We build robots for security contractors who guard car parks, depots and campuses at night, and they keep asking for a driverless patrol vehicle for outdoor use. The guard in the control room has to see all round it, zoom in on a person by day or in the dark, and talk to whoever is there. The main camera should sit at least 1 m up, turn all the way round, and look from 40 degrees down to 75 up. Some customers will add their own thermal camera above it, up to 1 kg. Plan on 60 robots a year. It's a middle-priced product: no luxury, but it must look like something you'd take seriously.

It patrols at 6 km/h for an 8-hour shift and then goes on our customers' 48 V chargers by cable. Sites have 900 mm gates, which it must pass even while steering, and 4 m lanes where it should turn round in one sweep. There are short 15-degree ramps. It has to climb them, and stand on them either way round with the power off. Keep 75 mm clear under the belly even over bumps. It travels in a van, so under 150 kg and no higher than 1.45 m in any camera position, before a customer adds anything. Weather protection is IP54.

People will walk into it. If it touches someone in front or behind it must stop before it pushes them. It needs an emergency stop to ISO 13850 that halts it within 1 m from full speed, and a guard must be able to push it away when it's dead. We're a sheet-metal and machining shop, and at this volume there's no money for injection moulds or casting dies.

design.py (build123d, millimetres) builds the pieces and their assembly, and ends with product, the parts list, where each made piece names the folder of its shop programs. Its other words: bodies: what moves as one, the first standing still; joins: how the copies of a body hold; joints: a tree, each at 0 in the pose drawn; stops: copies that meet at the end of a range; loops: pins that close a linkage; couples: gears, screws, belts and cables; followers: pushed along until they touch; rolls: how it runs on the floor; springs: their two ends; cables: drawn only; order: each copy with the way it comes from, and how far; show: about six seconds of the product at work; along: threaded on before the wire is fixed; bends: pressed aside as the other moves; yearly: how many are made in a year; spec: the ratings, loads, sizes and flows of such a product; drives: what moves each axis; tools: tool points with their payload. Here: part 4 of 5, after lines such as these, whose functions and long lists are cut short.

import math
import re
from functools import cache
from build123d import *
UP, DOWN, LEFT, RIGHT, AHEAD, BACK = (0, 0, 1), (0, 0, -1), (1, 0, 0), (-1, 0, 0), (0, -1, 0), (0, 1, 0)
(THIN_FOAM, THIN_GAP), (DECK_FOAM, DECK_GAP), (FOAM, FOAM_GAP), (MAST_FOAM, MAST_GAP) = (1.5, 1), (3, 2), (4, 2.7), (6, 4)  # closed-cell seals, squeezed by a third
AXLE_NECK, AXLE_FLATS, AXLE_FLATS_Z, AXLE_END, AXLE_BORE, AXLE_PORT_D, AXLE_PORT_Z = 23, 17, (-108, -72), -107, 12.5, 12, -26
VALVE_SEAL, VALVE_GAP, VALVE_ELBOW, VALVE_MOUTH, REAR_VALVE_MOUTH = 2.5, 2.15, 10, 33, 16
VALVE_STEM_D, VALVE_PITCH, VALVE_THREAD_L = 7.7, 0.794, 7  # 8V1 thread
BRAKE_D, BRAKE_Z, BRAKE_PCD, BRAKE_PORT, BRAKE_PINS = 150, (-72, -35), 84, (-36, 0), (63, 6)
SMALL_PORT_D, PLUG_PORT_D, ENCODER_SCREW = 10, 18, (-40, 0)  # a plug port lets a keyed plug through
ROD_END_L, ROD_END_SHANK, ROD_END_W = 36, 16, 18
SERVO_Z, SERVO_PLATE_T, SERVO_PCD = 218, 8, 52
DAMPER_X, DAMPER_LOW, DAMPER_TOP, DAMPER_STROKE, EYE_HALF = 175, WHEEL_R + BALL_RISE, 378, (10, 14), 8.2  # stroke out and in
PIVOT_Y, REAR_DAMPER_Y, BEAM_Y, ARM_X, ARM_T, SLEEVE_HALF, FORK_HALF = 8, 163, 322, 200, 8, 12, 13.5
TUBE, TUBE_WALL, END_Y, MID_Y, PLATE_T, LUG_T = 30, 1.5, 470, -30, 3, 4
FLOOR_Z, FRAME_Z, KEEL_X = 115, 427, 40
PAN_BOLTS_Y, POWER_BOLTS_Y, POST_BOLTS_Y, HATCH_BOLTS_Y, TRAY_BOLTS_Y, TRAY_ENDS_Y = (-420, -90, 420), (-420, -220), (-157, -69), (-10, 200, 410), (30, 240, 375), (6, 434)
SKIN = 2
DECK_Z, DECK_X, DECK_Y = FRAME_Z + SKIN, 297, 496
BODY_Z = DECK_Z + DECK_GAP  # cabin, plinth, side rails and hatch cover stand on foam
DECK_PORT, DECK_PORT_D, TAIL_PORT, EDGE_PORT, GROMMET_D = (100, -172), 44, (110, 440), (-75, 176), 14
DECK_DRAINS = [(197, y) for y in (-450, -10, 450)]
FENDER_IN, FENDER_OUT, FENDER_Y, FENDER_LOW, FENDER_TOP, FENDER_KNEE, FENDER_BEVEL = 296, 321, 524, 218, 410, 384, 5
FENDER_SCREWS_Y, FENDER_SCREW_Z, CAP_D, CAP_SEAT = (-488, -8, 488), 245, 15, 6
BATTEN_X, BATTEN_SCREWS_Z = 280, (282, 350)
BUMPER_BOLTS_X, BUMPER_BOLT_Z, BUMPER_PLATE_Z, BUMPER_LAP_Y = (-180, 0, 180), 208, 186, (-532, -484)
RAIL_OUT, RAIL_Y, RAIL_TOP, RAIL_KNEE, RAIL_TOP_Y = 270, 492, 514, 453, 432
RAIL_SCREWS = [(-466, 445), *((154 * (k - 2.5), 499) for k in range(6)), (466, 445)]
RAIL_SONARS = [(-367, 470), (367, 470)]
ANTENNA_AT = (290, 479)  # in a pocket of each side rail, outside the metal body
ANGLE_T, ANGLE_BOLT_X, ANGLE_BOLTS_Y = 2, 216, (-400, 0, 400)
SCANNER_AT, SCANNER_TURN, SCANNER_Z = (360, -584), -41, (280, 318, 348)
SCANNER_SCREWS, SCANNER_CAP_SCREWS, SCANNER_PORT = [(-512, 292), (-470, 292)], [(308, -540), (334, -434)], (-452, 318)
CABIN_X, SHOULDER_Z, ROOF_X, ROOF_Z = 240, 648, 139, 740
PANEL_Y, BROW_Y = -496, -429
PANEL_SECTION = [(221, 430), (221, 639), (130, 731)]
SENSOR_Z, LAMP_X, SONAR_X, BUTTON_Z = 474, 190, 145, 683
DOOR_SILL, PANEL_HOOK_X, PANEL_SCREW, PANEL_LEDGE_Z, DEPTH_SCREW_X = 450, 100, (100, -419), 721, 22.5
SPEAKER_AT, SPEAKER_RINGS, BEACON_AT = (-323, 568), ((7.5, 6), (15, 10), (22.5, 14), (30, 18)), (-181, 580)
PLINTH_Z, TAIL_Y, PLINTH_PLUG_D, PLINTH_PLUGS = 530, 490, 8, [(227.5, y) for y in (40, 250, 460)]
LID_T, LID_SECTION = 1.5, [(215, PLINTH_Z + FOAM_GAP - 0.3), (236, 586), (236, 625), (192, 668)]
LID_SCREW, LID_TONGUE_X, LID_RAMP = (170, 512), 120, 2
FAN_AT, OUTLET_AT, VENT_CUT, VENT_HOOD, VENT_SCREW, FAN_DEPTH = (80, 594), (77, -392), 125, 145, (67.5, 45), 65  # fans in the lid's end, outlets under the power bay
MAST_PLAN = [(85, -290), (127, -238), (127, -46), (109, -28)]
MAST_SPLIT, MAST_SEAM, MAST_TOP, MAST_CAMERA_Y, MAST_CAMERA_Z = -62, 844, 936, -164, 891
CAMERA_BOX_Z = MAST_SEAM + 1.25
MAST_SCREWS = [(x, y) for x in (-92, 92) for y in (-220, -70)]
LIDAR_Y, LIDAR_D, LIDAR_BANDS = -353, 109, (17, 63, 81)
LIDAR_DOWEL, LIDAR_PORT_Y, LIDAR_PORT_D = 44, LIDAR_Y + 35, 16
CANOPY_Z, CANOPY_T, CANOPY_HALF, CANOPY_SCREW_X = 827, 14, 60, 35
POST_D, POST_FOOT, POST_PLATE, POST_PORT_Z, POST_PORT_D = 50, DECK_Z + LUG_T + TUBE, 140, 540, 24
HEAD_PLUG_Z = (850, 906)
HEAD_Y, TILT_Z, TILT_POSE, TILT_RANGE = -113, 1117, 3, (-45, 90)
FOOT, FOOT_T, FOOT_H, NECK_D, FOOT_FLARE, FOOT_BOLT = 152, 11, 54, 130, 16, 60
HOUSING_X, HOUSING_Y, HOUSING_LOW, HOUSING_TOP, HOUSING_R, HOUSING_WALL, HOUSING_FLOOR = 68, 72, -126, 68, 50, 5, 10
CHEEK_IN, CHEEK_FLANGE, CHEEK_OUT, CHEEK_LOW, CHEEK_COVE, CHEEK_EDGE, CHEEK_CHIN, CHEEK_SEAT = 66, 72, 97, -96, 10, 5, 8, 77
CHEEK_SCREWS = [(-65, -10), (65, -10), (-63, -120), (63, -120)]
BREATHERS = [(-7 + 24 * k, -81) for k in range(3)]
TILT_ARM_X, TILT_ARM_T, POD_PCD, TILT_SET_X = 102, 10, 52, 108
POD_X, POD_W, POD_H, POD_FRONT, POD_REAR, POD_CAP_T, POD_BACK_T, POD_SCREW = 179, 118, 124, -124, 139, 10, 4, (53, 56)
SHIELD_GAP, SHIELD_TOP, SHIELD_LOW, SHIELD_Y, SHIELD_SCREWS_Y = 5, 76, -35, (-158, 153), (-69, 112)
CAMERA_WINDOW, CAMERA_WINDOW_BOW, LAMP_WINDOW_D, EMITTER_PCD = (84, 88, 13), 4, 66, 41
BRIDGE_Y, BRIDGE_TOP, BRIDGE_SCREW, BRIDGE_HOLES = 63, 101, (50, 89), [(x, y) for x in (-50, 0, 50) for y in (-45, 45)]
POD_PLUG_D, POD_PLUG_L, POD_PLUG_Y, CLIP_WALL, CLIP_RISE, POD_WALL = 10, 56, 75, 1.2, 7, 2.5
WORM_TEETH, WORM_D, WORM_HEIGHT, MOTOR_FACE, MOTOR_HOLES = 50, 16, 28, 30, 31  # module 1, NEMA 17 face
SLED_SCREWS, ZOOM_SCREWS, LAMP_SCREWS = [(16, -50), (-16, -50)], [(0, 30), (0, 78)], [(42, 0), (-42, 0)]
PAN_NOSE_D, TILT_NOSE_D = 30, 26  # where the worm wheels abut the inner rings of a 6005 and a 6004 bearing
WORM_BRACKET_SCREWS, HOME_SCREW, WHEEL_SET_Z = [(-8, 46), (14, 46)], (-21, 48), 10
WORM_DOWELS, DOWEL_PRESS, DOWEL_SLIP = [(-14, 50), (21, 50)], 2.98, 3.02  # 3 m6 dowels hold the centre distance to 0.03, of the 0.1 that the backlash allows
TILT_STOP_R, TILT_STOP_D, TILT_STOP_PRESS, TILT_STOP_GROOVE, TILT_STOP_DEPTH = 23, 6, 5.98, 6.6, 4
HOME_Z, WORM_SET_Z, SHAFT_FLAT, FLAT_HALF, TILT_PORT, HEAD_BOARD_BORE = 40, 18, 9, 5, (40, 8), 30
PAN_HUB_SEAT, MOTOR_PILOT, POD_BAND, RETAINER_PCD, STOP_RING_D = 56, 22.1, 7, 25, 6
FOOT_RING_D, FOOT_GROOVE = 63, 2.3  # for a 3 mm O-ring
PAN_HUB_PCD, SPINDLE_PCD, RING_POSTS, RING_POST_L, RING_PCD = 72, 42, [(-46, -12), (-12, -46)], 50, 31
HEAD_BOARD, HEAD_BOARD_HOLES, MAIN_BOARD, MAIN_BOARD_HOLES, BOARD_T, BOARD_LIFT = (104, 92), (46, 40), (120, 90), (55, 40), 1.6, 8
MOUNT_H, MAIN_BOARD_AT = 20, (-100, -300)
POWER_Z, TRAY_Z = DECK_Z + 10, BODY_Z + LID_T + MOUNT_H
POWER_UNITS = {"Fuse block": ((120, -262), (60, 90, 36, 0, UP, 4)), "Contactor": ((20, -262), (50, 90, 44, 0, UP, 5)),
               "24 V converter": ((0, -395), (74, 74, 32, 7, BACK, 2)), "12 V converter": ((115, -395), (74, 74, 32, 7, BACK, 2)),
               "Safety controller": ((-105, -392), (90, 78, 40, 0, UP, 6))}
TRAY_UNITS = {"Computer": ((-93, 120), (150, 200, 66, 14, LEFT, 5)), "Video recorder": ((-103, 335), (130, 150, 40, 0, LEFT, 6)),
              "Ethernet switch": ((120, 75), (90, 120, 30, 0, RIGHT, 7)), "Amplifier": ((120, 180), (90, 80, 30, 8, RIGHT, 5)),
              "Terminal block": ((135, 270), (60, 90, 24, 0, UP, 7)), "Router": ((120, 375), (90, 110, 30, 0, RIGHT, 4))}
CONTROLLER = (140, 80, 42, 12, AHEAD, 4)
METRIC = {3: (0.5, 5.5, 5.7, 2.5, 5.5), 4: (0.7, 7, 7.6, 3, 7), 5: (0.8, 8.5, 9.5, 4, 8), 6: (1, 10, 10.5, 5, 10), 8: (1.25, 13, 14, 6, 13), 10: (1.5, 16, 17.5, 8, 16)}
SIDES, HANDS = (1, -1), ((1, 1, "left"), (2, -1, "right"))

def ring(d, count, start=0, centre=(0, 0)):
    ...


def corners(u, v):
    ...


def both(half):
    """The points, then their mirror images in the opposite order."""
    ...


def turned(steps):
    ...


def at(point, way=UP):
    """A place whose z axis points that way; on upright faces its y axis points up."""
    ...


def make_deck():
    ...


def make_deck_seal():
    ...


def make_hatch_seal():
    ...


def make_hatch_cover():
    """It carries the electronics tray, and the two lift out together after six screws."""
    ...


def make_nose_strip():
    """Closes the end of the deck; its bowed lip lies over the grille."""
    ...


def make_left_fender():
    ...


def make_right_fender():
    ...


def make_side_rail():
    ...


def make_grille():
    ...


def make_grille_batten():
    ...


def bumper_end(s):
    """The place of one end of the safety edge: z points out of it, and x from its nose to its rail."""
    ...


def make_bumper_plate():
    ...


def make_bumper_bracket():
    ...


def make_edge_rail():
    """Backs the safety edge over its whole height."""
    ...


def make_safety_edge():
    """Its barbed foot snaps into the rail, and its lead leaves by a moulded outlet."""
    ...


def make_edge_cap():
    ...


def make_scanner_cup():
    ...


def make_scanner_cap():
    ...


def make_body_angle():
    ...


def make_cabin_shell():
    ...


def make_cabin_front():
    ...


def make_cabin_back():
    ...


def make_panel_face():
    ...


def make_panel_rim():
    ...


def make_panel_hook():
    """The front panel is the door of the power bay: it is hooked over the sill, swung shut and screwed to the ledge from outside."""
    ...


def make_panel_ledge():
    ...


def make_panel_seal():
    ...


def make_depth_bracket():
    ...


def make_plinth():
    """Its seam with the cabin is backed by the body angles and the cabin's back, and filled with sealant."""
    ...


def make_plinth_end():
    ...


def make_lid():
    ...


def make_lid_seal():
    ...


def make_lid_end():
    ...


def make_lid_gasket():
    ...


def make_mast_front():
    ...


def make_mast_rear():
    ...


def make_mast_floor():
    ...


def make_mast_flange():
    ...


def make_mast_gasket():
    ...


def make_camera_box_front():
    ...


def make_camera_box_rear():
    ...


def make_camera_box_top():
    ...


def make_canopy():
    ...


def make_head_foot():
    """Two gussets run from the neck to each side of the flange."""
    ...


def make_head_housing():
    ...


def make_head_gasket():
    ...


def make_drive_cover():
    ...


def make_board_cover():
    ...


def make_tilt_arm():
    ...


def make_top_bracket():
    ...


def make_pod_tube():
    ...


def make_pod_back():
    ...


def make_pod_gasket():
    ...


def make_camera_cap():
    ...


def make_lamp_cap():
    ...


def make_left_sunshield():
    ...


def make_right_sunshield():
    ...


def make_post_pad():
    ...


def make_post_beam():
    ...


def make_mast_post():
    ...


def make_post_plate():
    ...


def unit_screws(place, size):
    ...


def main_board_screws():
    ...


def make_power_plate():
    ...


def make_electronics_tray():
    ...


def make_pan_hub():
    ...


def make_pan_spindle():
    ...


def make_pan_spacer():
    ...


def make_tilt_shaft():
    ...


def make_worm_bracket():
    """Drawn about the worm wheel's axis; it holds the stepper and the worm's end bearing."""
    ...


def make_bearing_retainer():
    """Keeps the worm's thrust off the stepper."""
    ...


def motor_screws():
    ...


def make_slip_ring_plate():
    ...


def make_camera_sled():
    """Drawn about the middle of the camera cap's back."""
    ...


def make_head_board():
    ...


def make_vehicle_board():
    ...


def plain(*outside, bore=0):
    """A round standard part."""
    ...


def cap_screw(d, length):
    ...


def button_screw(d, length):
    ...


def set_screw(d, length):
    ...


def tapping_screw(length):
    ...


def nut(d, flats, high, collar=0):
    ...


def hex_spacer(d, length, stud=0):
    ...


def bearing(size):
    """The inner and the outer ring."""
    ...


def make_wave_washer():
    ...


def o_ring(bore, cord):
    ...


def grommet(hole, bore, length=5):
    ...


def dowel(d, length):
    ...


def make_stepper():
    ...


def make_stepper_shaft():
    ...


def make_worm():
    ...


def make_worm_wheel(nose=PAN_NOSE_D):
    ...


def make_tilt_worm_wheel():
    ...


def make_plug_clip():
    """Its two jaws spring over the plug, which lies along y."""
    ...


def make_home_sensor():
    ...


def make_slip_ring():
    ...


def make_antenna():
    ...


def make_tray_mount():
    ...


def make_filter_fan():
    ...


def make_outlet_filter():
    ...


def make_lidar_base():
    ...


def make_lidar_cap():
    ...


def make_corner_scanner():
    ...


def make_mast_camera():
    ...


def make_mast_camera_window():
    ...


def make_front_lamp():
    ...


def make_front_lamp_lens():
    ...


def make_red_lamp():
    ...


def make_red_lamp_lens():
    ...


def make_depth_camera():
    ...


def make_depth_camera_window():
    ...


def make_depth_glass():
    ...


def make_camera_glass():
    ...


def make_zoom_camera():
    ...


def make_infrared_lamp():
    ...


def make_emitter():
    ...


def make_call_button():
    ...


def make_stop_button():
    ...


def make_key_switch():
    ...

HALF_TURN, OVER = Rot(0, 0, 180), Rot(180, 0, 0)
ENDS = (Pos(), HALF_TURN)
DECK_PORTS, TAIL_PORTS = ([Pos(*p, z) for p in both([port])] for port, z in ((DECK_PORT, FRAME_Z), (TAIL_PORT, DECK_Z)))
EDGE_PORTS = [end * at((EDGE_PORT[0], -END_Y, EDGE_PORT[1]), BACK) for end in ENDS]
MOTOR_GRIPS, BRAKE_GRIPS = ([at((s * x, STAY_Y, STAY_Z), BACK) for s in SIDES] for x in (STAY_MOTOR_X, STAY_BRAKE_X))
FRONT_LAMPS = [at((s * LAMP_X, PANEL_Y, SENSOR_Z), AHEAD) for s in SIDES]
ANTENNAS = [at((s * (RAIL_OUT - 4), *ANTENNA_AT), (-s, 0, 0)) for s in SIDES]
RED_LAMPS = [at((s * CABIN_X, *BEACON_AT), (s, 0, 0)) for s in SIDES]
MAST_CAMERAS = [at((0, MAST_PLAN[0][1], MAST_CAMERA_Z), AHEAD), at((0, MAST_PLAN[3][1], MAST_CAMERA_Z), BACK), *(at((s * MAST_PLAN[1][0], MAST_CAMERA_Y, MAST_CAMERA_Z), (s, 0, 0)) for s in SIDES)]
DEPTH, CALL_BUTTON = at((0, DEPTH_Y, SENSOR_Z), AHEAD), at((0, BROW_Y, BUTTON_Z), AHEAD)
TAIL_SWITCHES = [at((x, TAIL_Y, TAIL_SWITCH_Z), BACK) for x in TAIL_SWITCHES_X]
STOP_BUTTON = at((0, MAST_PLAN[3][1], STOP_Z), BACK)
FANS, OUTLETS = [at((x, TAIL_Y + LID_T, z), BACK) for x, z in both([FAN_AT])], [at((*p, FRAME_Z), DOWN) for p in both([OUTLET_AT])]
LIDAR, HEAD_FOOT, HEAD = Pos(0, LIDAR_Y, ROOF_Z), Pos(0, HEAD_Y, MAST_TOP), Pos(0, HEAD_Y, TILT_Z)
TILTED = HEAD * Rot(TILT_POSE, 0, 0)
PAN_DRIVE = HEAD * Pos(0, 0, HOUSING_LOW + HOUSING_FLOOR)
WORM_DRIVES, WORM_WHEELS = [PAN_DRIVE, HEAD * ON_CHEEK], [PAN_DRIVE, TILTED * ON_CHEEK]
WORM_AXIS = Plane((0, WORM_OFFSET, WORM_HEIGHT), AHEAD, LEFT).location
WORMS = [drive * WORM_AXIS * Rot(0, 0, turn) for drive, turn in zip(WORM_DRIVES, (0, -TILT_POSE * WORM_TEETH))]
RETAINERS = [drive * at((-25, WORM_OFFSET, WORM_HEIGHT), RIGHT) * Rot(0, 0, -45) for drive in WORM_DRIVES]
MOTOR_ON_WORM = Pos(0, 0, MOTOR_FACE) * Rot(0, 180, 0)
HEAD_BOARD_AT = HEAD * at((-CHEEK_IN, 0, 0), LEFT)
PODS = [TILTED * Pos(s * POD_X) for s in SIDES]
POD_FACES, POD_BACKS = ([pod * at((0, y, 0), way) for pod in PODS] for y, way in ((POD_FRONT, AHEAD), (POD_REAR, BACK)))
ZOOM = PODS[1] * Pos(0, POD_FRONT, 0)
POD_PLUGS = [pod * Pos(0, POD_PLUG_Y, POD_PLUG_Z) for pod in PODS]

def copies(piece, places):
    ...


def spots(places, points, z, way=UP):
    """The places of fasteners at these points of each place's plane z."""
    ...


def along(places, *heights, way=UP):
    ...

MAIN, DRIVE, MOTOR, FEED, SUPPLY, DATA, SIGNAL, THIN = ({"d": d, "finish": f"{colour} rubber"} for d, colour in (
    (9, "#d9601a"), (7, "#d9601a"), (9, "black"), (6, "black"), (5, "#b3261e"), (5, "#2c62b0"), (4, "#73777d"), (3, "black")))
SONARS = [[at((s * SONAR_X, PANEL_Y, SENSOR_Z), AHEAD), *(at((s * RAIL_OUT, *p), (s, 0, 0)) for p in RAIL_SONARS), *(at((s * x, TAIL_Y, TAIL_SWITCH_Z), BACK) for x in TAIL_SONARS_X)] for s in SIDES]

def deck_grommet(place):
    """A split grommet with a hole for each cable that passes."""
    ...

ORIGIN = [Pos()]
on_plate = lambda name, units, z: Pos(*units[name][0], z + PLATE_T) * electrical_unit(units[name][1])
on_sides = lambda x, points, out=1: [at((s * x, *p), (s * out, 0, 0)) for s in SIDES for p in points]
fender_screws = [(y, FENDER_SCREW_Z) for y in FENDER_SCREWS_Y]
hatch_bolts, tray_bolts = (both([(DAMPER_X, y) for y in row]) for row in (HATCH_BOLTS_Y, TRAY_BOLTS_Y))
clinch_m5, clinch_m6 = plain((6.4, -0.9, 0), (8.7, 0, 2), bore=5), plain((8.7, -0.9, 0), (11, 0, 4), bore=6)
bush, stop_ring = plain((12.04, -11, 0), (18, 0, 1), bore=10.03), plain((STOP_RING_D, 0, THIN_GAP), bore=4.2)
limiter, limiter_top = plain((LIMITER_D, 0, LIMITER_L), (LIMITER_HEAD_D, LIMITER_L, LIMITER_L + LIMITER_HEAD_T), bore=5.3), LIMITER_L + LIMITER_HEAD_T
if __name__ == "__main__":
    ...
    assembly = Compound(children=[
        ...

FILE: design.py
        Pos(0, 0, POWER_Z) * make_power_plate(),  # Power plate-1
        *copies(button_screw(6, 10), [Pos(s * DAMPER_X, y, POWER_Z + PLATE_T) for s in SIDES for y in POWER_BOLTS_Y]),  # Power plate screw
        on_plate("Fuse block", POWER_UNITS, POWER_Z),  # Fuse block-1
        on_plate("Contactor", POWER_UNITS, POWER_Z),  # Contactor-1
        on_plate("24 V converter", POWER_UNITS, POWER_Z),  # 24 V converter-1
        on_plate("12 V converter", POWER_UNITS, POWER_Z),  # 12 V converter-1
        on_plate("Safety controller", POWER_UNITS, POWER_Z),  # Safety controller-1
        *copies(button_screw(4, 10), spots(ORIGIN, [p for u in POWER_UNITS.values() for p in unit_screws(*u)], POWER_Z, DOWN)),  # Power unit screw
        *copies(hex_spacer(3, BOARD_LIFT, 6), spots(ORIGIN, main_board_screws(), POWER_Z + PLATE_T)),  # Vehicle board spacer
        Pos(*MAIN_BOARD_AT, POWER_Z + PLATE_T + BOARD_LIFT) * make_vehicle_board(),  # Vehicle board-1
        *copies(cap_screw(3, 6), spots(ORIGIN, main_board_screws(), POWER_Z + PLATE_T + BOARD_LIFT + BOARD_T)),  # Vehicle board screw
        Pos(0, 0, BODY_Z) * make_hatch_cover(),  # Hatch cover-1
        Pos(0, 0, DECK_Z) * make_hatch_seal(),  # Hatch seal-1
        *copies(plain((18, 0, DECK_GAP), bore=6.4), spots(ORIGIN, hatch_bolts, DECK_Z)),  # Hatch washer
        *copies(button_screw(6, 16), spots(ORIGIN, hatch_bolts, BODY_Z + LID_T)),  # Hatch screw
        *copies(plain((6, 0, 8)), spots(ORIGIN, tray_bolts, BODY_Z)),  # Hatch stud
        *copies(make_tray_mount(), spots(ORIGIN, tray_bolts, BODY_Z + LID_T)),  # Tray mount
        Pos(0, 0, TRAY_Z) * make_electronics_tray(),  # Electronics tray-1
        *copies(button_screw(6, 8), spots(ORIGIN, tray_bolts, TRAY_Z + PLATE_T)),  # Tray screw
        on_plate("Computer", TRAY_UNITS, TRAY_Z),  # Computer-1
        on_plate("Video recorder", TRAY_UNITS, TRAY_Z),  # Video recorder-1
        on_plate("Ethernet switch", TRAY_UNITS, TRAY_Z),  # Ethernet switch-1
        on_plate("Router", TRAY_UNITS, TRAY_Z),  # Router-1
        on_plate("Amplifier", TRAY_UNITS, TRAY_Z),  # Amplifier-1
        on_plate("Terminal block", TRAY_UNITS, TRAY_Z),  # Terminal block-1
        *copies(button_screw(4, 10), spots(ORIGIN, [p for u in TRAY_UNITS.values() for p in unit_screws(*u)], TRAY_Z, DOWN)),  # Tray unit screw

        *copies(make_bumper_plate(), ENDS),  # Bumper plate
        *copies(make_bumper_bracket(), ENDS),  # Bumper bracket
        *copies(make_edge_rail(), ENDS),  # Edge rail
        *copies(make_safety_edge(), ENDS),  # Safety edge
        *copies(make_edge_cap(), [end * bumper_end(s).location for end in ENDS for s in SIDES]),  # Edge cap
        *copies(button_screw(6, 12), [end * at((x, -END_Y - 2 * PLATE_T, BUMPER_BOLT_Z), AHEAD) for end in ENDS for x in BUMPER_BOLTS_X]),  # Bumper screw
        *copies(make_grille(), ENDS),  # Grille
        *copies(make_grille_batten(), [end * flip for end in ENDS for flip in (Pos(), Pos(0, 0, sum(BATTEN_SCREWS_Z)) * Rot(0, 180, 0))]),  # Grille batten
        *copies(tapping_screw(19), [end * at((s * BATTEN_X, -END_Y, z), BACK) for end in ENDS for s in SIDES for z in BATTEN_SCREWS_Z]),  # Grille screw
        Pos() * make_deck(),  # Deck-1
        Pos(0, 0, DECK_Z) * make_deck_seal(),  # Deck seal-1
        *copies(plain((5, -12, -5), (6.4, -5, 0), (9, 0, 0.5), bore=3), spots(ORIGIN, both(DECK_DRAINS), DECK_Z)),  # Drain valve
        *copies(make_nose_strip(), ENDS),  # Nose strip
        DECK_PORTS[0] * deck_grommet(DECK_PORTS[0]),  # Left deck grommet-1
        DECK_PORTS[1] * deck_grommet(DECK_PORTS[1]),  # Right deck grommet-1
        *copies(grommet(PLUG_PORT_D, MOTOR["d"]), MOTOR_GRIPS),  # Motor grommet
        TAIL_PORTS[0] * grommet(PLUG_PORT_D, FEED["d"]),  # Power grommet-1
        *copies(grommet(PLUG_PORT_D, SIGNAL["d"]), [*BRAKE_GRIPS, *EDGE_PORTS, TAIL_PORTS[1]]),  # Signal grommet
        *copies(grommet(GROMMET_D, 10), on_sides(CABIN_X, RAIL_SONARS)),  # Side grommet
        *copies(clinch_m6, [at((s * ANGLE_BOLT_X, y, FRAME_Z), DOWN) for s in SIDES for y in ANGLE_BOLTS_Y]),  # Deck nut
        *copies(make_body_angle(), ENDS),  # Body angle
        *copies(button_screw(6, 10), [Pos(s * ANGLE_BOLT_X, y, DECK_Z + ANGLE_T) for s in SIDES for y in ANGLE_BOLTS_Y]),  # Angle screw
        *copies(clinch_m5, on_sides(CABIN_X - SKIN - ANGLE_T, RAIL_SCREWS, -1)),  # Angle nut
        Pos() * make_left_fender(),  # Left fender-1
        Pos() * make_right_fender(),  # Right fender-1
        *copies(limiter, on_sides(FENDER_IN, fender_screws)),  # Fender sleeve
        *copies(button_screw(5, 16), on_sides(FENDER_IN + limiter_top, fender_screws)),  # Fender screw
        *copies(make_side_rail(), ENDS),  # Side rail
        *copies(make_antenna(), ANTENNAS),  # Antenna
        *copies(grommet(SMALL_PORT_D, SIGNAL["d"], ARM_T), on_sides(CABIN_X, [ANTENNA_AT])),  # Antenna grommet
        *copies(limiter, on_sides(CABIN_X, RAIL_SCREWS)),  # Rail sleeve
        *copies(button_screw(5, 16), on_sides(CABIN_X + limiter_top, RAIL_SCREWS)),  # Rail screw
        *copies(plain((CAP_D + 0.4, -8, -1), (CAP_D, -1, 0)), on_sides(FENDER_OUT, fender_screws)),  # Fender plug
        *copies(plain((CAP_D + 0.4, -8, -1), (CAP_D, -1, 0)), on_sides(RAIL_OUT, RAIL_SCREWS)),  # Rail plug
        *copies(plain((18.8, -20, 0), (23, 0, 1.5)), [p for lot in (slice(1, 3), slice(1), slice(3, 5)) for side in SONARS for p in side[lot]]),  # Ultrasonic sensor
        Pos() * make_scanner_cup(),  # Scanner cup-1
        Pos() * make_scanner_cap(),  # Scanner cap-1
        Pos(*SCANNER_AT) * Rot(0, 0, SCANNER_TURN) * make_corner_scanner(),  # Corner scanner-1
        *copies(tapping_screw(16), spots(ORIGIN, SCANNER_CAP_SCREWS, SCANNER_Z[1] - 4, DOWN)),  # Scanner cap screw
        *copies(tapping_screw(32), [at((FENDER_IN + 6, *p), RIGHT) for p in SCANNER_SCREWS]),  # Scanner screw

        Pos() * make_cabin_shell(),  # Cabin shell-1
        Pos() * make_cabin_front(),  # Cabin front-1
        Pos() * make_cabin_back(),  # Cabin back-1
        *copies(clinch_m5, spots(ORIGIN, MAST_SCREWS, ROOF_Z - SKIN, DOWN)),  # Roof nut
        Pos() * make_panel_face(),  # Panel face-1
        Pos() * make_panel_rim(),  # Panel rim-1
        Pos() * make_panel_seal(),  # Panel seal-1
        Pos() * make_depth_bracket(),  # Depth bracket-1
        *copies(make_panel_hook(), [Pos(s * PANEL_HOOK_X, 0, DOOR_SILL) for s in SIDES]),  # Panel hook
        Pos(0, 0, PANEL_LEDGE_Z) * make_panel_ledge(),  # Panel ledge-1
        *copies(plain((7.1, 0, 8), bore=4), spots(ORIGIN, both([PANEL_SCREW]), PANEL_LEDGE_Z)),  # Panel standoff
        *copies(button_screw(4, 8), spots(ORIGIN, both([PANEL_SCREW]), PANEL_SECTION[-1][1])),  # Panel screw
        at((0, PANEL_Y + SKIN, SENSOR_Z), BACK) * make_depth_glass(),  # Depth glass-1
        DEPTH * make_depth_camera(),  # Depth camera-1
        DEPTH * make_depth_camera_window(),  # Depth camera window-1
        *copies(cap_screw(3, 5), spots([DEPTH], both([(DEPTH_SCREW_X, 0)]), -24 - SKIN, DOWN)),  # Depth camera screw
        *copies(make_front_lamp(), FRONT_LAMPS),  # Front lamp
        *copies(make_front_lamp_lens(), FRONT_LAMPS),  # Front lamp lens
        *copies(make_red_lamp(), RED_LAMPS),  # Red lamp
        *copies(make_red_lamp_lens(), RED_LAMPS),  # Red lamp lens
        *copies(nut(12, 18, 6), along(FRONT_LAMPS + RED_LAMPS + MAST_CAMERAS, -SKIN, way=DOWN)),  # Stem nut
        CALL_BUTTON * make_call_button(),  # Call button-1
        TAIL_SWITCHES[0] * make_key_switch(),  # Key switch-1
        TAIL_SWITCHES[1] * plain((22, -30, 0), (30, 0, 3), (20, 3, 6)),  # Reset button-1
        STOP_BUTTON * make_stop_button(),  # Stop button-1
        TAIL_SWITCHES[2] * plain((22, -24, 0), (32, 0, 3), (27, 3, 16)),  # Charge socket-1
        *copies(nut(22, 27, 4), along([CALL_BUTTON, *TAIL_SWITCHES, STOP_BUTTON], -SKIN, way=DOWN)),  # Switch nut
        at((CABIN_X - SKIN, *SPEAKER_AT), RIGHT) * turned(([(78, 0, 5), (60, 5, 16), (44, 16, 32)], [(66, 0, 3)], 0)),  # Speaker-1
        at((SKIN - CABIN_X, *SPEAKER_AT), LEFT) * turned(([(72, 0, 12)], [(66, 0, 3)], 0)),  # Microphone-1
        Pos() * make_plinth(),  # Plinth-1
        Pos() * make_plinth_end(),  # Plinth end-1
        *copies(grommet(PLINTH_PLUG_D, 0), spots(ORIGIN, both(PLINTH_PLUGS), PLINTH_Z)),  # Plinth plug
        *copies(clinch_m5, [at((x, TAIL_Y - SKIN, z), AHEAD) for x, z in both([LID_SCREW])]),  # Plinth nut
        *copies(make_lid_gasket(), [Pos(s * (LID_SECTION[0][0] - 1), 0, PLINTH_Z) for s in SIDES]),  # Lid gasket
        Pos() * make_lid_seal(),  # Lid seal-1
        Pos() * make_lid(),  # Lid-1
        Pos() * make_lid_end(),  # Lid end-1
        *copies(button_screw(5, 8), [at((x, TAIL_Y + LID_T, z), BACK) for x, z in both([LID_SCREW])]),  # Lid screw
        *copies(make_filter_fan(), FANS),  # Filter fan
        *copies(make_outlet_filter(), OUTLETS),  # Outlet filter
        *copies(button_screw(4, 8), spots(FANS, corners(*VENT_SCREW), -LID_T, DOWN) + spots(OUTLETS, corners(*VENT_SCREW), -SKIN, DOWN)),  # Vent screw

        *copies(make_post_pad(), [Pos(s * DAMPER_X, HEAD_Y, DECK_Z) for s in SIDES]),  # Post pad
        Pos(0, HEAD_Y, POST_FOOT - TUBE / 2) * make_post_beam(),  # Post beam-1
        Pos(0, HEAD_Y) * make_mast_post(),  # Mast post-1
        at((0, HEAD_Y + POST_D / 2, POST_PORT_Z), BACK) * grommet(POST_PORT_D, 14, 6),  # Post grommet-1

        Pos(0, HEAD_Y, MAST_TOP - SKIN) * make_post_plate(),  # Post plate-1
        Pos(0, HEAD_Y) * turned(([(20, *HEAD_PLUG_Z)], [], 3)),  # Head plug-1
        *copies(cap_screw(6, 20), [Pos(s * DAMPER_X, y, DECK_Z + LUG_T) for s in SIDES for y in POST_BOLTS_Y]),  # Post screw
        Pos() * make_mast_front(),  # Mast front-1
        Pos() * make_mast_rear(),  # Mast rear-1
        Pos(0, 0, ROOF_Z + MAST_GAP) * make_mast_floor(),  # Mast floor-1
        *copies(plain((10, 0, MAST_GAP), bore=5.3), spots(ORIGIN, MAST_SCREWS, ROOF_Z)),  # Mast spacer
        *copies(make_mast_flange(), along(ORIGIN, CAMERA_BOX_Z - MAST_GAP - SKIN, CAMERA_BOX_Z)),  # Mast flange
        *copies(button_screw(5, 10), spots(ORIGIN, MAST_SCREWS, ROOF_Z + MAST_GAP + SKIN)),  # Mast screw
        *copies(make_mast_gasket(), along(ORIGIN, CAMERA_BOX_Z - MAST_GAP, ROOF_Z + MAST_GAP - MAST_FOAM)),  # Mast gasket
        Pos() * make_camera_box_front(),  # Camera box front-1
        Pos() * make_camera_box_rear(),  # Camera box rear-1
        Pos(0, 0, MAST_TOP) * make_camera_box_top(),  # Camera box top-1
        *copies(make_mast_camera(), MAST_CAMERAS),  # Mast camera
        *copies(make_mast_camera_window(), MAST_CAMERAS),  # Mast camera window
        LIDAR * make_lidar_base(),  # Lidar base-1
        LIDAR * plain((LIDAR_D - 1, *LIDAR_BANDS[:2])),  # Lidar window-1
        LIDAR * make_lidar_cap(),  # Lidar cap-1
        LIDAR * at((0, 0, -SKIN), DOWN) * button_screw(6, 10),  # Lidar screw-1
        at((0, LIDAR_PORT_Y, ROOF_Z - SKIN), DOWN) * grommet(LIDAR_PORT_D, DATA["d"], SKIN),  # Lidar grommet-1
        Pos(0, LIDAR_Y, CANOPY_Z) * make_canopy(),  # Canopy-1
        *copies(cap_screw(5, 12), [at((s * CANOPY_SCREW_X, MAST_PLAN[0][1] + SKIN, CANOPY_Z + CANOPY_T / 2), BACK) for s in SIDES]),  # Canopy screw

        HEAD_FOOT * make_head_foot(),  # Head foot-1
        HEAD_FOOT * Pos(0, 0, FOOT_GROOVE / 2) * o_ring(FOOT_RING_D - 3, 3),  # Foot O-ring-1
        *copies(cap_screw(6, 16), spots([HEAD_FOOT], corners(FOOT_BOLT, FOOT_BOLT), 5)),  # Foot screw
        PAN_DRIVE * make_pan_spindle(),  # Pan spindle-1
        *copies(cap_screw(5, 12), spots([HEAD_FOOT], ring(SPINDLE_PCD, 4, 45), 5.5, DOWN)),  # Spindle screw
        PAN_DRIVE * make_pan_hub(),  # Pan hub-1
        *copies(cap_screw(5, 16), spots([PAN_DRIVE], ring(PAN_HUB_PCD, 4, 45), -17, DOWN)),  # Pan hub screw
        *copies(bearing(6005)[1], along([PAN_DRIVE], -40, -12)),  # Pan bearing outer
        *copies(bearing(6005)[0], along([PAN_DRIVE], -40, -12)),  # Pan bearing inner
        PAN_DRIVE * Pos(0, 0, -28) * make_pan_spacer(),  # Pan spacer-1
        PAN_DRIVE * plain((47.2, -46, -41), bore=30),  # Pan seal-1
        PAN_DRIVE * Pos(0, 0, WORM_HEIGHT + 5) * nut(20, 30, 10),  # Spindle nut-1
        HEAD * make_head_housing(),  # Head housing-1
        WORM_WHEELS[0] * make_worm_wheel(),  # Worm wheel-1
        WORM_WHEELS[1] * make_tilt_worm_wheel(),  # Tilt worm wheel-1
        *copies(set_screw(5, 6), [p * at((SHAFT_FLAT + 6, 0, WHEEL_SET_Z), LEFT) for p in WORM_WHEELS]),  # Wheel set screw
        *copies(make_worm_bracket(), WORM_DRIVES),  # Worm bracket
        *copies(cap_screw(4, 16), spots(WORM_DRIVES, WORM_BRACKET_SCREWS, -HOUSING_FLOOR, DOWN)),  # Bracket screw
        *copies(dowel(3, 16), spots(WORM_DRIVES, WORM_DOWELS, -HOUSING_FLOOR)),  # Bracket dowel
        *copies(make_stepper(), [p * WORM_AXIS * MOTOR_ON_WORM for p in WORM_DRIVES]),  # Stepper
        *copies(make_stepper_shaft(), [p * MOTOR_ON_WORM for p in WORMS]),  # Stepper shaft
        *copies(cap_screw(3, 10), [p * at((MOTOR_FACE - 6, *q), RIGHT) for p in WORM_DRIVES for q in motor_screws()]),  # Stepper screw
        *copies(make_worm(), WORMS),  # Worm
        *copies(set_screw(3, 4), [p * at((-6, 0, WORM_SET_Z), RIGHT) for p in WORMS]),  # Worm set screw
        *copies(bearing(625)[1], along(WORMS, -25)),  # Worm bearing outer
        *copies(bearing(625)[0], along(WORMS, -25)),  # Worm bearing inner
        *copies(nut(5, 8, 2.5), along(WORMS, -25, way=DOWN)),  # Worm nut
        *copies(make_bearing_retainer(), RETAINERS),  # Bearing retainer
        *copies(cap_screw(3, 8), spots(RETAINERS, ring(RETAINER_PCD, 2), SKIN)),  # Retainer screw
        *copies(make_home_sensor(), WORM_DRIVES),  # Home sensor
        *copies(cap_screw(3, 10), spots(WORM_DRIVES, [HOME_SCREW], HOME_Z + 5)),  # Home sensor screw
        *copies(hex_spacer(4, RING_POST_L), spots([PAN_DRIVE], RING_POSTS, 0)),  # Slip ring post
        *copies(cap_screw(4, 16), spots([PAN_DRIVE], RING_POSTS, -HOUSING_FLOOR, DOWN)),  # Ring post screw
        PAN_DRIVE * Pos(0, 0, RING_POST_L) * make_slip_ring_plate(),  # Slip ring plate-1
        *copies(button_screw(4, 10), spots([PAN_DRIVE], RING_POSTS, RING_POST_L + PLATE_T)),  # Ring plate screw
        PAN_DRIVE * Pos(0, 0, RING_POST_L + PLATE_T) * make_slip_ring(),  # Slip ring-1
        PAN_DRIVE * Pos(0, 0, RING_POST_L + PLATE_T) * plain((11.8, -15, -8), (15, -8, -4.5), (8, -4.5, 9.9)),  # Slip ring rotor-1
        *copies(cap_screw(3, 5), spots([PAN_DRIVE], ring(RING_PCD, 2, 90), RING_POST_L + PLATE_T + 2)),  # Slip ring screw
        HEAD * make_drive_cover(),  # Drive cover-1
        HEAD * HALF_TURN * make_board_cover(),  # Board cover-1
        *copies(make_head_gasket(), [HEAD * end * Pos(HOUSING_X + THIN_GAP) for end in ENDS]),  # Head gasket
        *copies(stop_ring, [HEAD * p for p in on_sides(HOUSING_X, CHEEK_SCREWS)]),  # Cheek washer
        *copies(cap_screw(4, 20), [HEAD * p for p in on_sides(CHEEK_SEAT, CHEEK_SCREWS[:2])]),  # Upper cheek screw
        *copies(cap_screw(4, 12), [HEAD * p for p in on_sides(CHEEK_FLANGE, CHEEK_SCREWS[2:])]),  # Lower cheek screw
        *copies(plain((8, -8, 0), (12, 0, 5)), [HEAD * at((CHEEK_OUT, *p), LEFT) for p in BREATHERS]),  # Breather
        *copies(hex_spacer(3, BOARD_LIFT, 6), spots([HEAD_BOARD_AT], corners(*HEAD_BOARD_HOLES), 0)),  # Head board spacer
        HEAD_BOARD_AT * Pos(0, 0, BOARD_LIFT) * make_head_board(),  # Head board-1
        *copies(cap_screw(3, 6), spots([HEAD_BOARD_AT], corners(*HEAD_BOARD_HOLES), BOARD_LIFT + BOARD_T)),  # Head board screw
        TILTED * Rot(0, 90, 0) * make_tilt_shaft(),  # Tilt shaft-1
        TILTED * at((-CHEEK_IN, 0, 0), LEFT) * make_wave_washer(),  # Tilt wave washer-1
        TILTED * at((POD_X - POD_W / 2, -TILT_STOP_R, 0), RIGHT) * dowel(TILT_STOP_D, 26),  # Tilt stop pin-1
        *copies(bearing(6004)[1], [HEAD * p for p in on_sides(CHEEK_IN, [(0, 0)])]),  # Tilt bearing outer
        *copies(bearing(6004)[0], [HEAD * p for p in on_sides(CHEEK_IN, [(0, 0)])]),  # Tilt bearing inner
        *copies(plain((35.2, -7, 0), bore=20), [HEAD * p for p in on_sides(CHEEK_OUT, [(0, 0)])]),  # Tilt seal
        *copies(make_tilt_arm(), [TILTED * end for end in ENDS]),  # Tilt arm
        *copies(set_screw(6, 16), spots([TILTED], both([(TILT_SET_X, 0)]), -SHAFT_FLAT - 16, DOWN)),  # Arm set screw
        *copies(button_screw(5, 25), [TILTED * p for p in on_sides(TILT_ARM_X, ring(POD_PCD, 4, 45), -1)]),  # Pod screw
        TILTED * make_top_bracket(),  # Top bracket-1
        *copies(button_screw(4, 10), [TILTED * p for p in on_sides(TILT_ARM_X + TILT_ARM_T + SKIN, both([BRIDGE_SCREW]))]),  # Top bracket screw
        *copies(make_pod_tube(), [PODS[0], PODS[1] * Rot(0, 180, 0)]),  # Pod tube
        *copies(grommet(GROMMET_D, THIN["d"], POD_BAND), [TILTED * p for p in on_sides(POD_X - POD_W / 2 + POD_BAND, [(0, 0)])]),  # Pod grommet
        *copies(make_plug_clip(), POD_PLUGS),  # Plug clip
        *copies(turned(([(POD_PLUG_D, -POD_PLUG_L / 2, POD_PLUG_L / 2)], [], 2)), along(POD_PLUGS, 0, way=BACK)),  # Pod plug
        *copies(make_pod_gasket(), along(POD_FACES + POD_BACKS, -THIN_FOAM)),  # Pod gasket
        *copies(stop_ring, spots(POD_FACES + POD_BACKS, corners(*POD_SCREW), -THIN_GAP)),  # Pod washer
        POD_FACES[0] * make_lamp_cap(),  # Lamp cap-1
        POD_FACES[1] * make_camera_cap(),  # Camera cap-1
        *copies(cap_screw(4, 16), spots(POD_FACES, corners(*POD_SCREW), POD_CAP_T - 4)),  # Pod cap screw
        *copies(make_pod_back(), POD_BACKS),  # Pod back
        *copies(cap_screw(4, 12), spots(POD_BACKS, corners(*POD_SCREW), POD_BACK_T)),  # Pod back screw
        PODS[0] * make_left_sunshield(),  # Left sunshield-1
        PODS[1] * make_right_sunshield(),  # Right sunshield-1
        *copies(plain((6, POD_H / 2, SHIELD_TOP - LID_T + 0.3)), spots(PODS, [(0, y) for y in SHIELD_SCREWS_Y], 0)),  # Sunshield post
        *copies(button_screw(4, 10), [TILTED * p for p in on_sides(POD_X + POD_W / 2 + SHIELD_GAP + LID_T, [(y, 0) for y in SHIELD_SCREWS_Y])]),  # Sunshield screw
        POD_FACES[0] * plain((LAMP_WINDOW_D - 0.4, POD_CAP_T - 5, POD_CAP_T - 2)),  # Lamp glass-1
        POD_FACES[0] * make_infrared_lamp(),  # Infrared lamp-1
        *copies(make_emitter(), spots(POD_FACES[:1], [(0, 0), *ring(EMITTER_PCD, 5, -90)], 0)),  # Infrared emitter
        *copies(cap_screw(3, 8), spots(POD_FACES[:1], LAMP_SCREWS, -3, DOWN)),  # Infrared lamp screw
        POD_FACES[1] * make_camera_glass(),  # Camera glass-1
        ZOOM * make_camera_sled(),  # Camera sled-1
        *copies(cap_screw(3, 6), spots(POD_FACES[1:], SLED_SCREWS, -SKIN, DOWN)),  # Sled screw
        ZOOM * make_zoom_camera(),  # Zoom camera-1
        *copies(cap_screw(3, 6), spots([ZOOM], ZOOM_SCREWS, -30 - SKIN, DOWN)),  # Zoom camera screw
    ])


# ======== Bill of materials
WHITE, BODY, GREY, BLACK, SLATE, FRAME_BLACK = "#f0f0ee paint", "#dcdee3 paint", "#b6bcc6 paint", "#12151d paint", "#2b3440 paint", "#1a1a1c paint"
SHEET_AL, BAR_AL, PROFILE_AL, STEEL = "aluminium 5052-H32", "aluminium 6061-T6", "aluminium 6063-T6", "mild steel S235"


def made(material, finish, *names):
    return {name: {"folder": name.lower().replace(" ", "_"), "material": material, "finish": finish} for name in names}


def standard(size, *names, finish="stainless steel"):
    return {name: {"bought": size, "finish": finish} for name in names}


def bought(what, finish, grams, *threads, **more):
    return {"bought": what, "finish": finish, "grams": grams, **({"threads": [t for some in threads for t in some]} if threads else {}), **more}


def thread(male, d, start, end, points=((0, 0),), pitch=None):
    return [{"male": male, "d": d, "pitch": pitch or METRIC[d][0], "from": [*p, start], "to": [*p, end]} for p in points]


def cased(name, what, finish, grams):
    size = CONTROLLER if name == "Motor controller" else {**POWER_UNITS, **TRAY_UNITS}[name][1]
    return {name: bought(what, finish, grams, thread(False, 4, 0, 9, unit_screws((0, 0), size)))}


STEM, BARREL = thread(True, 12, 0, -12, pitch=1), thread(True, 22, 0, -14, pitch=1)
SERVO_NAME = "sealed IP67 steering servo motor 48 V 150 W, CAN, absolute encoder, with 60 mm planetary gearbox 50:1"
HUB_MOTOR_NAME = "frameless brushless hub motor 160 x 30, 27 slots, 30 magnets, 48 V 350 W, with Hall sensors"
DAMPER_NAME = "coil-over damper, 148 mm eye to eye, 24 mm stroke, spring 30 N/mm, free length 98, threaded seat, progressive bump rubber"
BRAKE_NAME = "sealed IP66 spring-applied friction disc brake 24 V 40 W, 40 Nm, rated for emergency stops, with latching hand release and its positive-opening switch"
STEPPER_NAME = "stepper motor NEMA 17 x 34, 0.28 Nm, 1 A"
EDGE_NAME = "hollow rubber safety edge 25 x 45 for a C-rail, with end caps and 8.2 kohm end resistor, 24 V, 7 mm to switch and 22 mm of overtravel"
VALVE_NAME = "clamp-in tubeless tyre valve, angled 90 degrees, for an 8.3 mm hole, with seal"
LIDAR_NAME = "16-line lidar, 109 x 81, 12 V 12 W"
RING_NAME = "capsule slip ring, 12 ways of 2 A with Ethernet"
CAMERA_NAME = "surround camera with infrared lamps, 12 V 3 W, IP68"
DEPTH_NAME = "stereo depth camera 90 x 25 x 25, USB 5 V 3 W"
INFRARED_NAME = "infrared lamp module with six emitters and driver, 12 V 10 W"
WHITE_LAMP_NAME, RED_LAMP_NAME = "LED running lamp 24 V 3 W", "red LED warning lamp 24 V 3 W"
PIECES = {
    **made(STEEL, FRAME_BLACK, "Keel rail", "Top rail", "End bulkhead", "Axle bulkhead", "Mid bulkhead", "Pivot beam", "Servo plate", "Damper lug", "Pivot lug", "Battery tray", "Battery clamp",
           "Bumper gusset", "Cable stay", "Rear beam", "Pivot sleeve", "Damper boss", "Post beam", "Mast post", "Post plate"),
    **made("structural steel S355", FRAME_BLACK, "Trailing arm", "Post pad"),
    **made(STEEL, "zinc steel", "Slip ring plate", "Bearing retainer"),
    **made("steel C45", "zinc steel", "Front hub", "Tie rod", "Wishbone pin", "Swing pin", "Hub spacer", "Pan spacer", "Pan spindle", "Tilt shaft"),
    **made("alloy steel 42CrMo4", "zinc steel", "Rear axle", "Steering crank"),
    **made(BAR_AL, "aluminium", "Wishbone", "Knuckle", "Steering arm", "Stator carrier", "Battery pillar", "Pan hub", "Worm bracket"),
    **made(BAR_AL, "chrome", "Front rim", "Hub cap"),
    **made(BAR_AL, FRAME_BLACK, "Rear rim", "Outer cover", "Inner cover"),
    **made(BAR_AL, GREY, "Canopy"),
    **made(BAR_AL, WHITE, "Head foot", "Drive cover", "Board cover", "Tilt arm", "Lamp cap", "Camera cap"),
    **made(PROFILE_AL, WHITE, "Head housing", "Pod tube"),
    **made(PROFILE_AL, BLACK, "Edge rail"),
    **made(SHEET_AL, WHITE, "Top bracket", "Pod back", "Left sunshield", "Right sunshield"),
    **made(SHEET_AL, BODY, "Deck", "Cabin shell", "Cabin front", "Cabin back", "Panel ledge"),
    **made(SHEET_AL, GREY, "Nose strip", "Mast front", "Mast rear", "Mast floor", "Mast flange", "Camera box front", "Camera box rear", "Camera box top"),
    **made(SHEET_AL, BLACK, "Panel face", "Panel rim", "Panel hook", "Depth bracket", "Belly pan", "Bumper plate", "Bumper bracket"),
    **made(SHEET_AL, SLATE, "Plinth", "Plinth end", "Lid", "Lid end"),
    **made(SHEET_AL, "aluminium", "Body angle", "Power plate", "Electronics tray", "Hatch cover", "Camera sled"),
    **made("ABS", BODY, "Left fender", "Right fender", "Side rail"),
    **made("ABS", BLACK, "Grille"),
    **made("ABS", "black plastic", "Grille batten"),
    **made("PA12", BODY, "Scanner cup", "Scanner cap"),
    **made("foam", "black rubber", "Battery pad", "Lid gasket", "Mast gasket"),
    **made("foam", "#c9cbcd rubber", "Head gasket", "Pod gasket"),
    **made("FR4", "green", "Vehicle board", "Head board"),

    # Threads without a nylon insert are set in medium threadlocker, which also seals those that pass through a wall
    **standard("ISO4762 M3x5", "Slip ring screw", "Depth camera screw"),
    **standard("ISO4762 M3x6", "Vehicle board screw", "Head board screw", "Sled screw", "Zoom camera screw"),
    **standard("ISO4762 M3x8", "Infrared lamp screw", "Retainer screw"),
    **standard("ISO4762 M3x10", "Stepper screw", "Home sensor screw"),
    **standard("ISO4762 M3x12", "Encoder screw"),
    **standard("ISO4762 M4x12", "Lower cheek screw", "Pod back screw"),
    **standard("ISO4762 M4x16", "Bracket screw", "Ring post screw", "Pod cap screw"),
    **standard("ISO4762 M4x20", "Upper cheek screw"),
    **standard("ISO4762 M5x12", "Crank screw", "Canopy screw", "Spindle screw"),
    **standard("ISO4762 M5x16", "Servo screw", "Brake screw", "Pan hub screw"),
    **standard("ISO4762 M6x16", "Foot screw"),
    **standard("ISO4762 M6x20", "Post screw"),
    **standard("ISO4762 M6x25", "Steering arm screw", finish="zinc steel"),
    **standard("ISO4762 M8x30", "Rod end bolt", finish="zinc steel"),
    **standard("ISO4762 M8x35", "Damper top bolt", finish="zinc steel"),
    **standard("ISO4762 M8x55", "Damper foot bolt", finish="zinc steel"),
    **standard("ISO4762 M10x30", "Kingpin bolt", finish="zinc steel"),
    **standard("ISO7380 M4x8", "Vent screw"),
    **standard("ISO7380 M4x8", "Panel screw", finish="blackened steel"),
    **standard("ISO7380 M4x10", "Controller screw", "Power unit screw", "Tray unit screw", "Ring plate screw", "Top bracket screw", "Sunshield screw"),
    **standard("ISO7380 M4x16", "Outer cover screw", "Inner cover screw", finish="blackened steel"),
    **standard("ISO7380 M5x8", "Lid screw"),
    **standard("ISO7380 M5x10", "Mast screw"),
    **standard("ISO7380 M5x16", "Fender screw", "Rail screw"),
    **standard("ISO7380 M5x25", "Pod screw"),
    **standard("ISO7380 M6x8", "Tray screw"),
    **standard("ISO7380 M6x10", "Power plate screw", "Lidar screw", "Angle screw"),
    **standard("ISO7380 M6x12", "Belly screw", "Pillar screw", "Battery screw", "Bumper screw"),
    **standard("ISO7380 M6x16", "Hatch screw"),
    **standard("ISO4017 M8x25", "Wheel bolt", finish="chrome"),
    **standard("ISO4026 M3x4", "Worm set screw"),
    **standard("ISO4026 M4x6", "Crank set screw"),
    **standard("ISO4026 M5x6", "Wheel set screw"),
    **standard("ISO4026 M6x16", "Arm set screw"),
    **standard("TAPPING 4.2x16", "Scanner cap screw"),
    **standard("TAPPING 4.2x19", "Grille screw"),
    **standard("TAPPING 4.2x32", "Scanner screw"),
    **standard("ISO7040 M8", "Damper top nut", "Damper foot nut"),
    **standard("ISO10511 M16x1.5", "Hub nut", finish="zinc steel"),
    **standard("ISO10511 M20x1.5", "Axle nut", finish="zinc steel"),
    **standard("ISO4035 M5", "Worm nut"),
    **standard("ISO4035 M8", "Tie rod nut"),
    **standard("ISO4035 M12x1", "Stem nut"),
    **standard("ISO4035 M20x1", "Spindle nut"),
    **standard("ISO7089 M10", "Kingpin washer"),
    **standard("DIN6799 8", "Wishbone clip", "Swing clip"),
    **standard("ISO2338 3x16", "Bracket dowel"),
    **standard("ISO2338 6x26", "Tilt stop pin"),
    **standard("CLINCH M5", "Fender nut", "Angle nut", "Roof nut", "Plinth nut"),
    **standard("CLINCH M6", "Bumper nut", "Deck nut"),
    **standard("STUD M6x8", "Hatch stud"),
    **standard("STANDOFF M4x8", "Panel standoff"),
    **standard("BEARING 6004", "Hub bearing outer", "Hub bearing inner", "Tilt bearing outer", "Tilt bearing inner"),
    **standard("BEARING 6005", "Motor bearing outer", "Motor bearing inner", "Pan bearing outer", "Pan bearing inner"),
    **standard("BEARING 625", "Worm bearing outer", "Worm bearing inner"),
    **standard("ORING 157.5x1.5", "Cover O-ring", finish="black rubber"),
    **standard("ORING 60x3", "Foot O-ring", finish="black rubber"),

    **dict.fromkeys(("Top rivet nut", "Keel rivet nut"), bought("flush rivet nut M6, 9 mm hole", "zinc steel", 3, thread(False, 6, 0, -14))),
    **dict.fromkeys(("Wishbone bush", "Swing bush"), bought("flanged plain bush 10 x 12 x 12", "bronze", 4, material="phosphor bronze")),
    **dict.fromkeys(("Fender plug", "Rail plug"), bought("hole plug 15 mm", "black rubber", 1, material="rubber EPDM")),
    **dict.fromkeys(("Vehicle board spacer", "Head board spacer"), bought("hexagon spacer M3 x 8, male-female", "brass", 2, thread(True, 3, 0, -6), thread(False, 3, 8, 2))),
    "Plate spacer": bought("hexagon spacer M6 x 10, male-female", "zinc steel", 8, thread(True, 6, 0, -12), thread(False, 6, 10, 2)),
    "Slip ring post": bought("hexagon spacer M4 x 50", "brass", 15, thread(False, 4, 0, 12), thread(False, 4, RING_POST_L, RING_POST_L - 12)),
    "Tray mount": bought("anti-vibration mount 20 x 20, M6 female-female", "black rubber", 18, thread(False, 6, 0, 7), thread(False, 6, MOUNT_H, MOUNT_H - 7)),
    "Hatch washer": bought("round spacer 6.4 x 18 x 2", "aluminium", 0.5, material=SHEET_AL),
    "Mast spacer": bought("round spacer 5.3 x 10 x 4", "aluminium", 1, material=SHEET_AL),
    **dict.fromkeys(("Fender sleeve", "Rail sleeve"), bought("headed compression limiter 5.3 x 8 x 6.1, head 12 x 1", "stainless steel", 2, material="stainless steel 303")),
    **dict.fromkeys(("Cheek washer", "Pod washer"), bought("spacer washer 4.2 x 6 x 1", "stainless steel", 0.1)),
    "Axle key": bought("parallel key DIN 6885 A 8 x 7 x 14", "steel", 5, material="steel C45"),
    "Crank washer": bought("penny washer 5.3 x 20 x 1.5", "stainless steel", 3),
    "Tilt wave washer": bought("wave spring washer 20.4 x 26 x 0.3, free height 3, 60 N at 1.5", "steel", 0.5, material="spring steel", flexible=True),
    "Sunshield post": bought("self-adhesive rubber post 6 x 13", "black rubber", 0.5, material="rubber EPDM"),
    "Switch nut": bought("panel nut M22 x 1", "zinc steel", 7, thread(False, 22, 0, 4, pitch=1)),
    **{f"{hand} deck grommet": bought(f"split grommet for a 44 mm hole, for the {loom} cables", "black rubber", 10, material="rubber EPDM") for hand, loom in (("Left", "power"), ("Right", "signal"))},
    **{f"{name} grommet": bought(f"split barbed grommet for a {hole} mm hole, bore {bore}", "black rubber", 1, material="rubber EPDM") for name, hole, bore in (
        ("Power", PLUG_PORT_D, 6), ("Signal", PLUG_PORT_D, 4), ("Side", GROMMET_D, 10), ("Pod", GROMMET_D, 3), ("Lidar", LIDAR_PORT_D, 5), ("Post", POST_PORT_D, 14),
        ("Axle", AXLE_BORE, 9), ("Motor", PLUG_PORT_D, 9), ("Antenna", SMALL_PORT_D, 4))},
    **dict.fromkeys(("Panel seal", "Lid seal"), bought("self-adhesive closed-cell EPDM foam strip, 8 wide, 4 thick", "black rubber", 5, material="foam")),
    **dict.fromkeys(("Deck seal", "Hatch seal"), bought("self-adhesive closed-cell EPDM foam strip, 8 wide, 3 thick", "#c9cbcd rubber", 8, material="foam")),
    "Drain valve": bought("push-in duckbill drain valve for a 6 mm hole", "black rubber", 0.5, material="rubber EPDM"),
    "Plinth plug": bought("sealing plug for an 8 mm hole", "black rubber", 0.5, material="rubber EPDM"),
    **{name: bought(f"{what} for a {VENT_CUT} x {VENT_CUT} cut-out, IP54, with rain hood and gasket", "dark grey plastic", grams, thread(False, 4, 0, 8, corners(*VENT_SCREW)))
       for name, what, grams in (("Filter fan", "filter fan 12 V 5 W, 61 m3/h free and 44 m3/h with its outlet filter,", 440), ("Outlet filter", "outlet filter", 130))},
    "Head plug": bought("keyed in-line connector, 12 ways of 2 A with Ethernet, plug and socket", "black plastic", 30),
    "Pod plug": bought("keyed in-line connector M8, 8 ways of 1.5 A with Ethernet, plug and socket", "black plastic", 12),
    "Plug clip": bought("self-adhesive spring clip for 10 mm", "black plastic", 1, material="PA6", flexible=True),
    "Breather": bought("membrane breather plug M8", "black plastic", 2, thread(True, 8, 0, -8)),
    "Axle seal": bought("lip seal 25 x 40 x 7", "black rubber", 9, material="rubber NBR"),
    "Pan seal": bought("lip seal 30 x 47 x 5", "black rubber", 9, material="rubber NBR"),
    "Tilt seal": bought("lip seal 20 x 35 x 7", "black rubber", 8, material="rubber NBR"),
    "Kingpin race": bought("spherical plain bearing PB10", "steel", 24),
    "Kingpin ball": bought("spherical plain bearing PB10", "steel", 16),
    "Rod end": bought("rod end M8, female, wide ball", "zinc steel", 32, [{"male": False, "d": 8, "pitch": 1.25, "from": [ROD_END_L, 0, 0], "to": [ROD_END_L - ROD_END_SHANK, 0, 0]}]),
    "Rod end ball": bought("rod end M8, female, wide ball", "steel", 10),
    "Tyre": bought("tubeless pneumatic tyre 3.00-8", "black rubber", 1800, material="rubber NR"),
    "Tyre valve": bought(VALVE_NAME, "aluminium", 9, thread(True, 8, -2, -10, pitch=1),
                         [{"male": True, "d": VALVE_STEM_D, "pitch": VALVE_PITCH, "from": [0, VALVE_MOUTH - VALVE_THREAD_L - 2, VALVE_ELBOW], "to": [0, VALVE_MOUTH, VALVE_ELBOW]}]),
    "Valve seal": bought(VALVE_NAME, "black rubber", 0.3, material="rubber EPDM"),
    "Valve nut": bought("valve nut M8 x 1, 11 across flats", "aluminium", 1, thread(False, 8, 0, 4, pitch=1)),
    "Valve cap": bought("dust cap 8V1", "black plastic", 0.5, thread(False, VALVE_STEM_D, -VALVE_THREAD_L, 0, pitch=VALVE_PITCH)),
    "Rear valve": bought("screw-in tubeless tyre valve M8 with bonded seal", "brass", 10, thread(True, 8, 0, -7),
                         thread(True, VALVE_STEM_D, REAR_VALVE_MOUTH - VALVE_THREAD_L - 2, REAR_VALVE_MOUTH, pitch=VALVE_PITCH)),
    "Damper body": bought(DAMPER_NAME, "black paint", 150),
    "Damper rod": bought(DAMPER_NAME, "chrome", 80),
    "Damper spring": bought(DAMPER_NAME, "red paint", 150, material="spring steel"),
    "Damper buffer": bought(DAMPER_NAME, "black rubber", 10, material="rubber NR"),
    "Safety edge": bought(EDGE_NAME, "black rubber", 370, material="rubber EPDM"),
    "Edge cap": bought(EDGE_NAME, "black rubber", 5, material="rubber EPDM"),
    "Steering servo": bought(SERVO_NAME, "black paint", 1800, thread(False, 5, 0, 10, ring(SERVO_PCD, 4, 45))),
    "Servo shaft": bought(SERVO_NAME, "steel", 76, thread(False, 5, -38.5, -26)),
    "Wheel stator": bought(HUB_MOTOR_NAME, "copper", 1900),
    "Wheel rotor": bought(HUB_MOTOR_NAME, "steel", 730),
    "Encoder ring": bought("magnetic pole ring 60 x 76", "dark grey plastic", 14),
    "Encoder head": bought("magnetic encoder read head 5 V, 4096 counts", "black plastic", 6),
    "Brake body": bought(BRAKE_NAME, "black paint", 2300, thread(False, 5, BRAKE_Z[0], BRAKE_Z[0] + 12, ring(BRAKE_PCD, 3, 90))),
    "Brake disc": bought(BRAKE_NAME, "steel", 280),
    "Brake lever": bought(BRAKE_NAME, "red paint", 200),
    "Release switch": bought(BRAKE_NAME, "black plastic", 20),
    "Release plunger": bought(BRAKE_NAME, "steel", 1),
    "Battery": bought("sealed IP67 LiFePO4 battery pack 48 V 40 Ah (16 cells, 2048 Wh) with two handles, BMS protection, thermistor, heater and 40 A fuse", "#27477a paint", 18000),
    **cased("Motor controller", "brushless motor controller 48 V, 12 A rated, 30 A peak, CAN, IP67", "aluminium", 520),
    **cased("Fuse block", "fuse block 58 V, three ways, with return bar", "black plastic", 180),
    **cased("Contactor", "two-pole DC contactor 48 V 100 A, coil 24 V 4 W, with mirror contact, precharge and outlets fused at 20, 20 and 10 A", "black plastic", 350),
    **cased("Safety controller", "configurable safety controller 24 V 3 W, PL d, with pulse-tested inputs, two of them for 8.2 kohm edges, and two force-guided 6 A relays", "yellow plastic", 220),
    **cased("24 V converter", "DC-DC converter 48 V to 24 V 10 A", "aluminium", 300),
    **cased("12 V converter", "DC-DC converter 48 V to 12 V 10 A", "aluminium", 300),
    **cased("Computer", "fanless navigation computer 12 V 35 W with inertial unit and CAN", "dark grey paint", 1900),
    **cased("Video recorder", "video recorder 12 V 8 W, four powered camera ports", "black paint", 600),
    **cased("Ethernet switch", "Ethernet switch 12 V 4 W with powered ports", "blue paint", 300),
    **cased("Router", "4G and WLAN router 12 V 5 W", "black paint", 280),
    **cased("Amplifier", "intercom amplifier 12 V 10 W", "aluminium", 180),
    **cased("Terminal block", "fused terminal block 12 V 10 A, six ways", "grey plastic", 90),
    "Antenna": bought("flat self-adhesive antenna for 4G and WLAN, IP67", "black plastic", 12, material="ABS"),
    "Ultrasonic sensor": bought("ultrasonic sensor 24 V 0.2 W, RS-485", "black plastic", 12),
    "Corner scanner": bought("planar laser scanner 12 V 4 W", "black plastic", 250),
    "Depth camera": bought(DEPTH_NAME, "aluminium", 68, thread(False, 3, -24, -19, both([(DEPTH_SCREW_X, 0)]))),
    "Depth camera window": bought(DEPTH_NAME, "black plastic", 4),
    "Depth glass": bought("toughened glass window 104 x 40 x 1.1, coated for visible and infrared light", "clear", 11, material="glass"),
    "Front lamp": bought(WHITE_LAMP_NAME, "black paint", 45, STEM),
    "Front lamp lens": bought(WHITE_LAMP_NAME, "#b4c6e4 plastic", 15),
    "Red lamp": bought(RED_LAMP_NAME, "dark grey plastic", 60, STEM),
    "Red lamp lens": bought(RED_LAMP_NAME, "#cf2a20 plastic", 40),
    "Call button": bought("stainless push button 22 mm, 12 V", "aluminium", 40, BARREL),
    "Key switch": bought("key switch 22 mm, 48 V 2 A", "chrome", 60, BARREL),
    "Stop button": bought("latching emergency stop mushroom button 22 mm, two normally closed contacts, 24 V 4 A", "red plastic", 60, BARREL),
    "Reset button": bought("push button 22 mm, 24 V, IP65", "blue plastic", 30, BARREL),
    "Charge socket": bought("capped charge socket 22 mm, 60 V 15 A", "black plastic", 35, BARREL),
    "Speaker": bought("waterproof speaker 78 mm, 8 ohm 10 W", "black plastic", 160, material="ABS"),
    "Microphone": bought("waterproof microphone array 72 mm, 5 V", "black plastic", 35, material="ABS"),
    "Mast camera": bought(CAMERA_NAME, "black paint", 130, STEM),
    "Mast camera window": bought(CAMERA_NAME, "#33373d plastic", 8),
    "Lidar base": bought(LIDAR_NAME, "aluminium", 350, thread(False, 6, 0, 10)),

    "Lidar window": bought(LIDAR_NAME, "#0d3f66 plastic", 370),
    "Lidar cap": bought(LIDAR_NAME, "aluminium", 150),
    "Stepper": bought(STEPPER_NAME, "black paint", 215, thread(False, 3, 0, -4.5, corners(MOTOR_HOLES / 2, MOTOR_HOLES / 2))),
    "Stepper shaft": bought(STEPPER_NAME, "steel", 8),
    "Worm": bought("hardened worm shaft, module 1, one start, right hand, ends finished to order", "steel", 45, material="case-hardening steel 16MnCr5"),
    **{name: bought(f"worm wheel, module 1, 50 teeth, bore 20, face and {nose} mm nose finished to order", "bronze", 220,
                    [{"male": False, "d": 5, "pitch": 0.8, "from": [15, 0, WHEEL_SET_Z], "to": [10, 0, WHEEL_SET_Z]}], material="phosphor bronze")
       for name, nose in (("Worm wheel", PAN_NOSE_D), ("Tilt worm wheel", TILT_NOSE_D))},
    "Home sensor": bought("reflective optical sensor 3.3 V", "black plastic", 4),
    "Slip ring": bought(RING_NAME, "black plastic", 25),
    "Slip ring rotor": bought(RING_NAME, "black plastic", 6),
    "Lamp glass": bought("glass window 65.6 x 3", "clear", 25, material="glass"),
    "Camera glass": bought("coated glass window 84 x 88 x 3", "#0b0c10 plastic", 52, material="glass"),
    "Infrared lamp": bought(INFRARED_NAME, "black paint", 190),
    "Infrared emitter": bought(INFRARED_NAME, "chrome", 1),
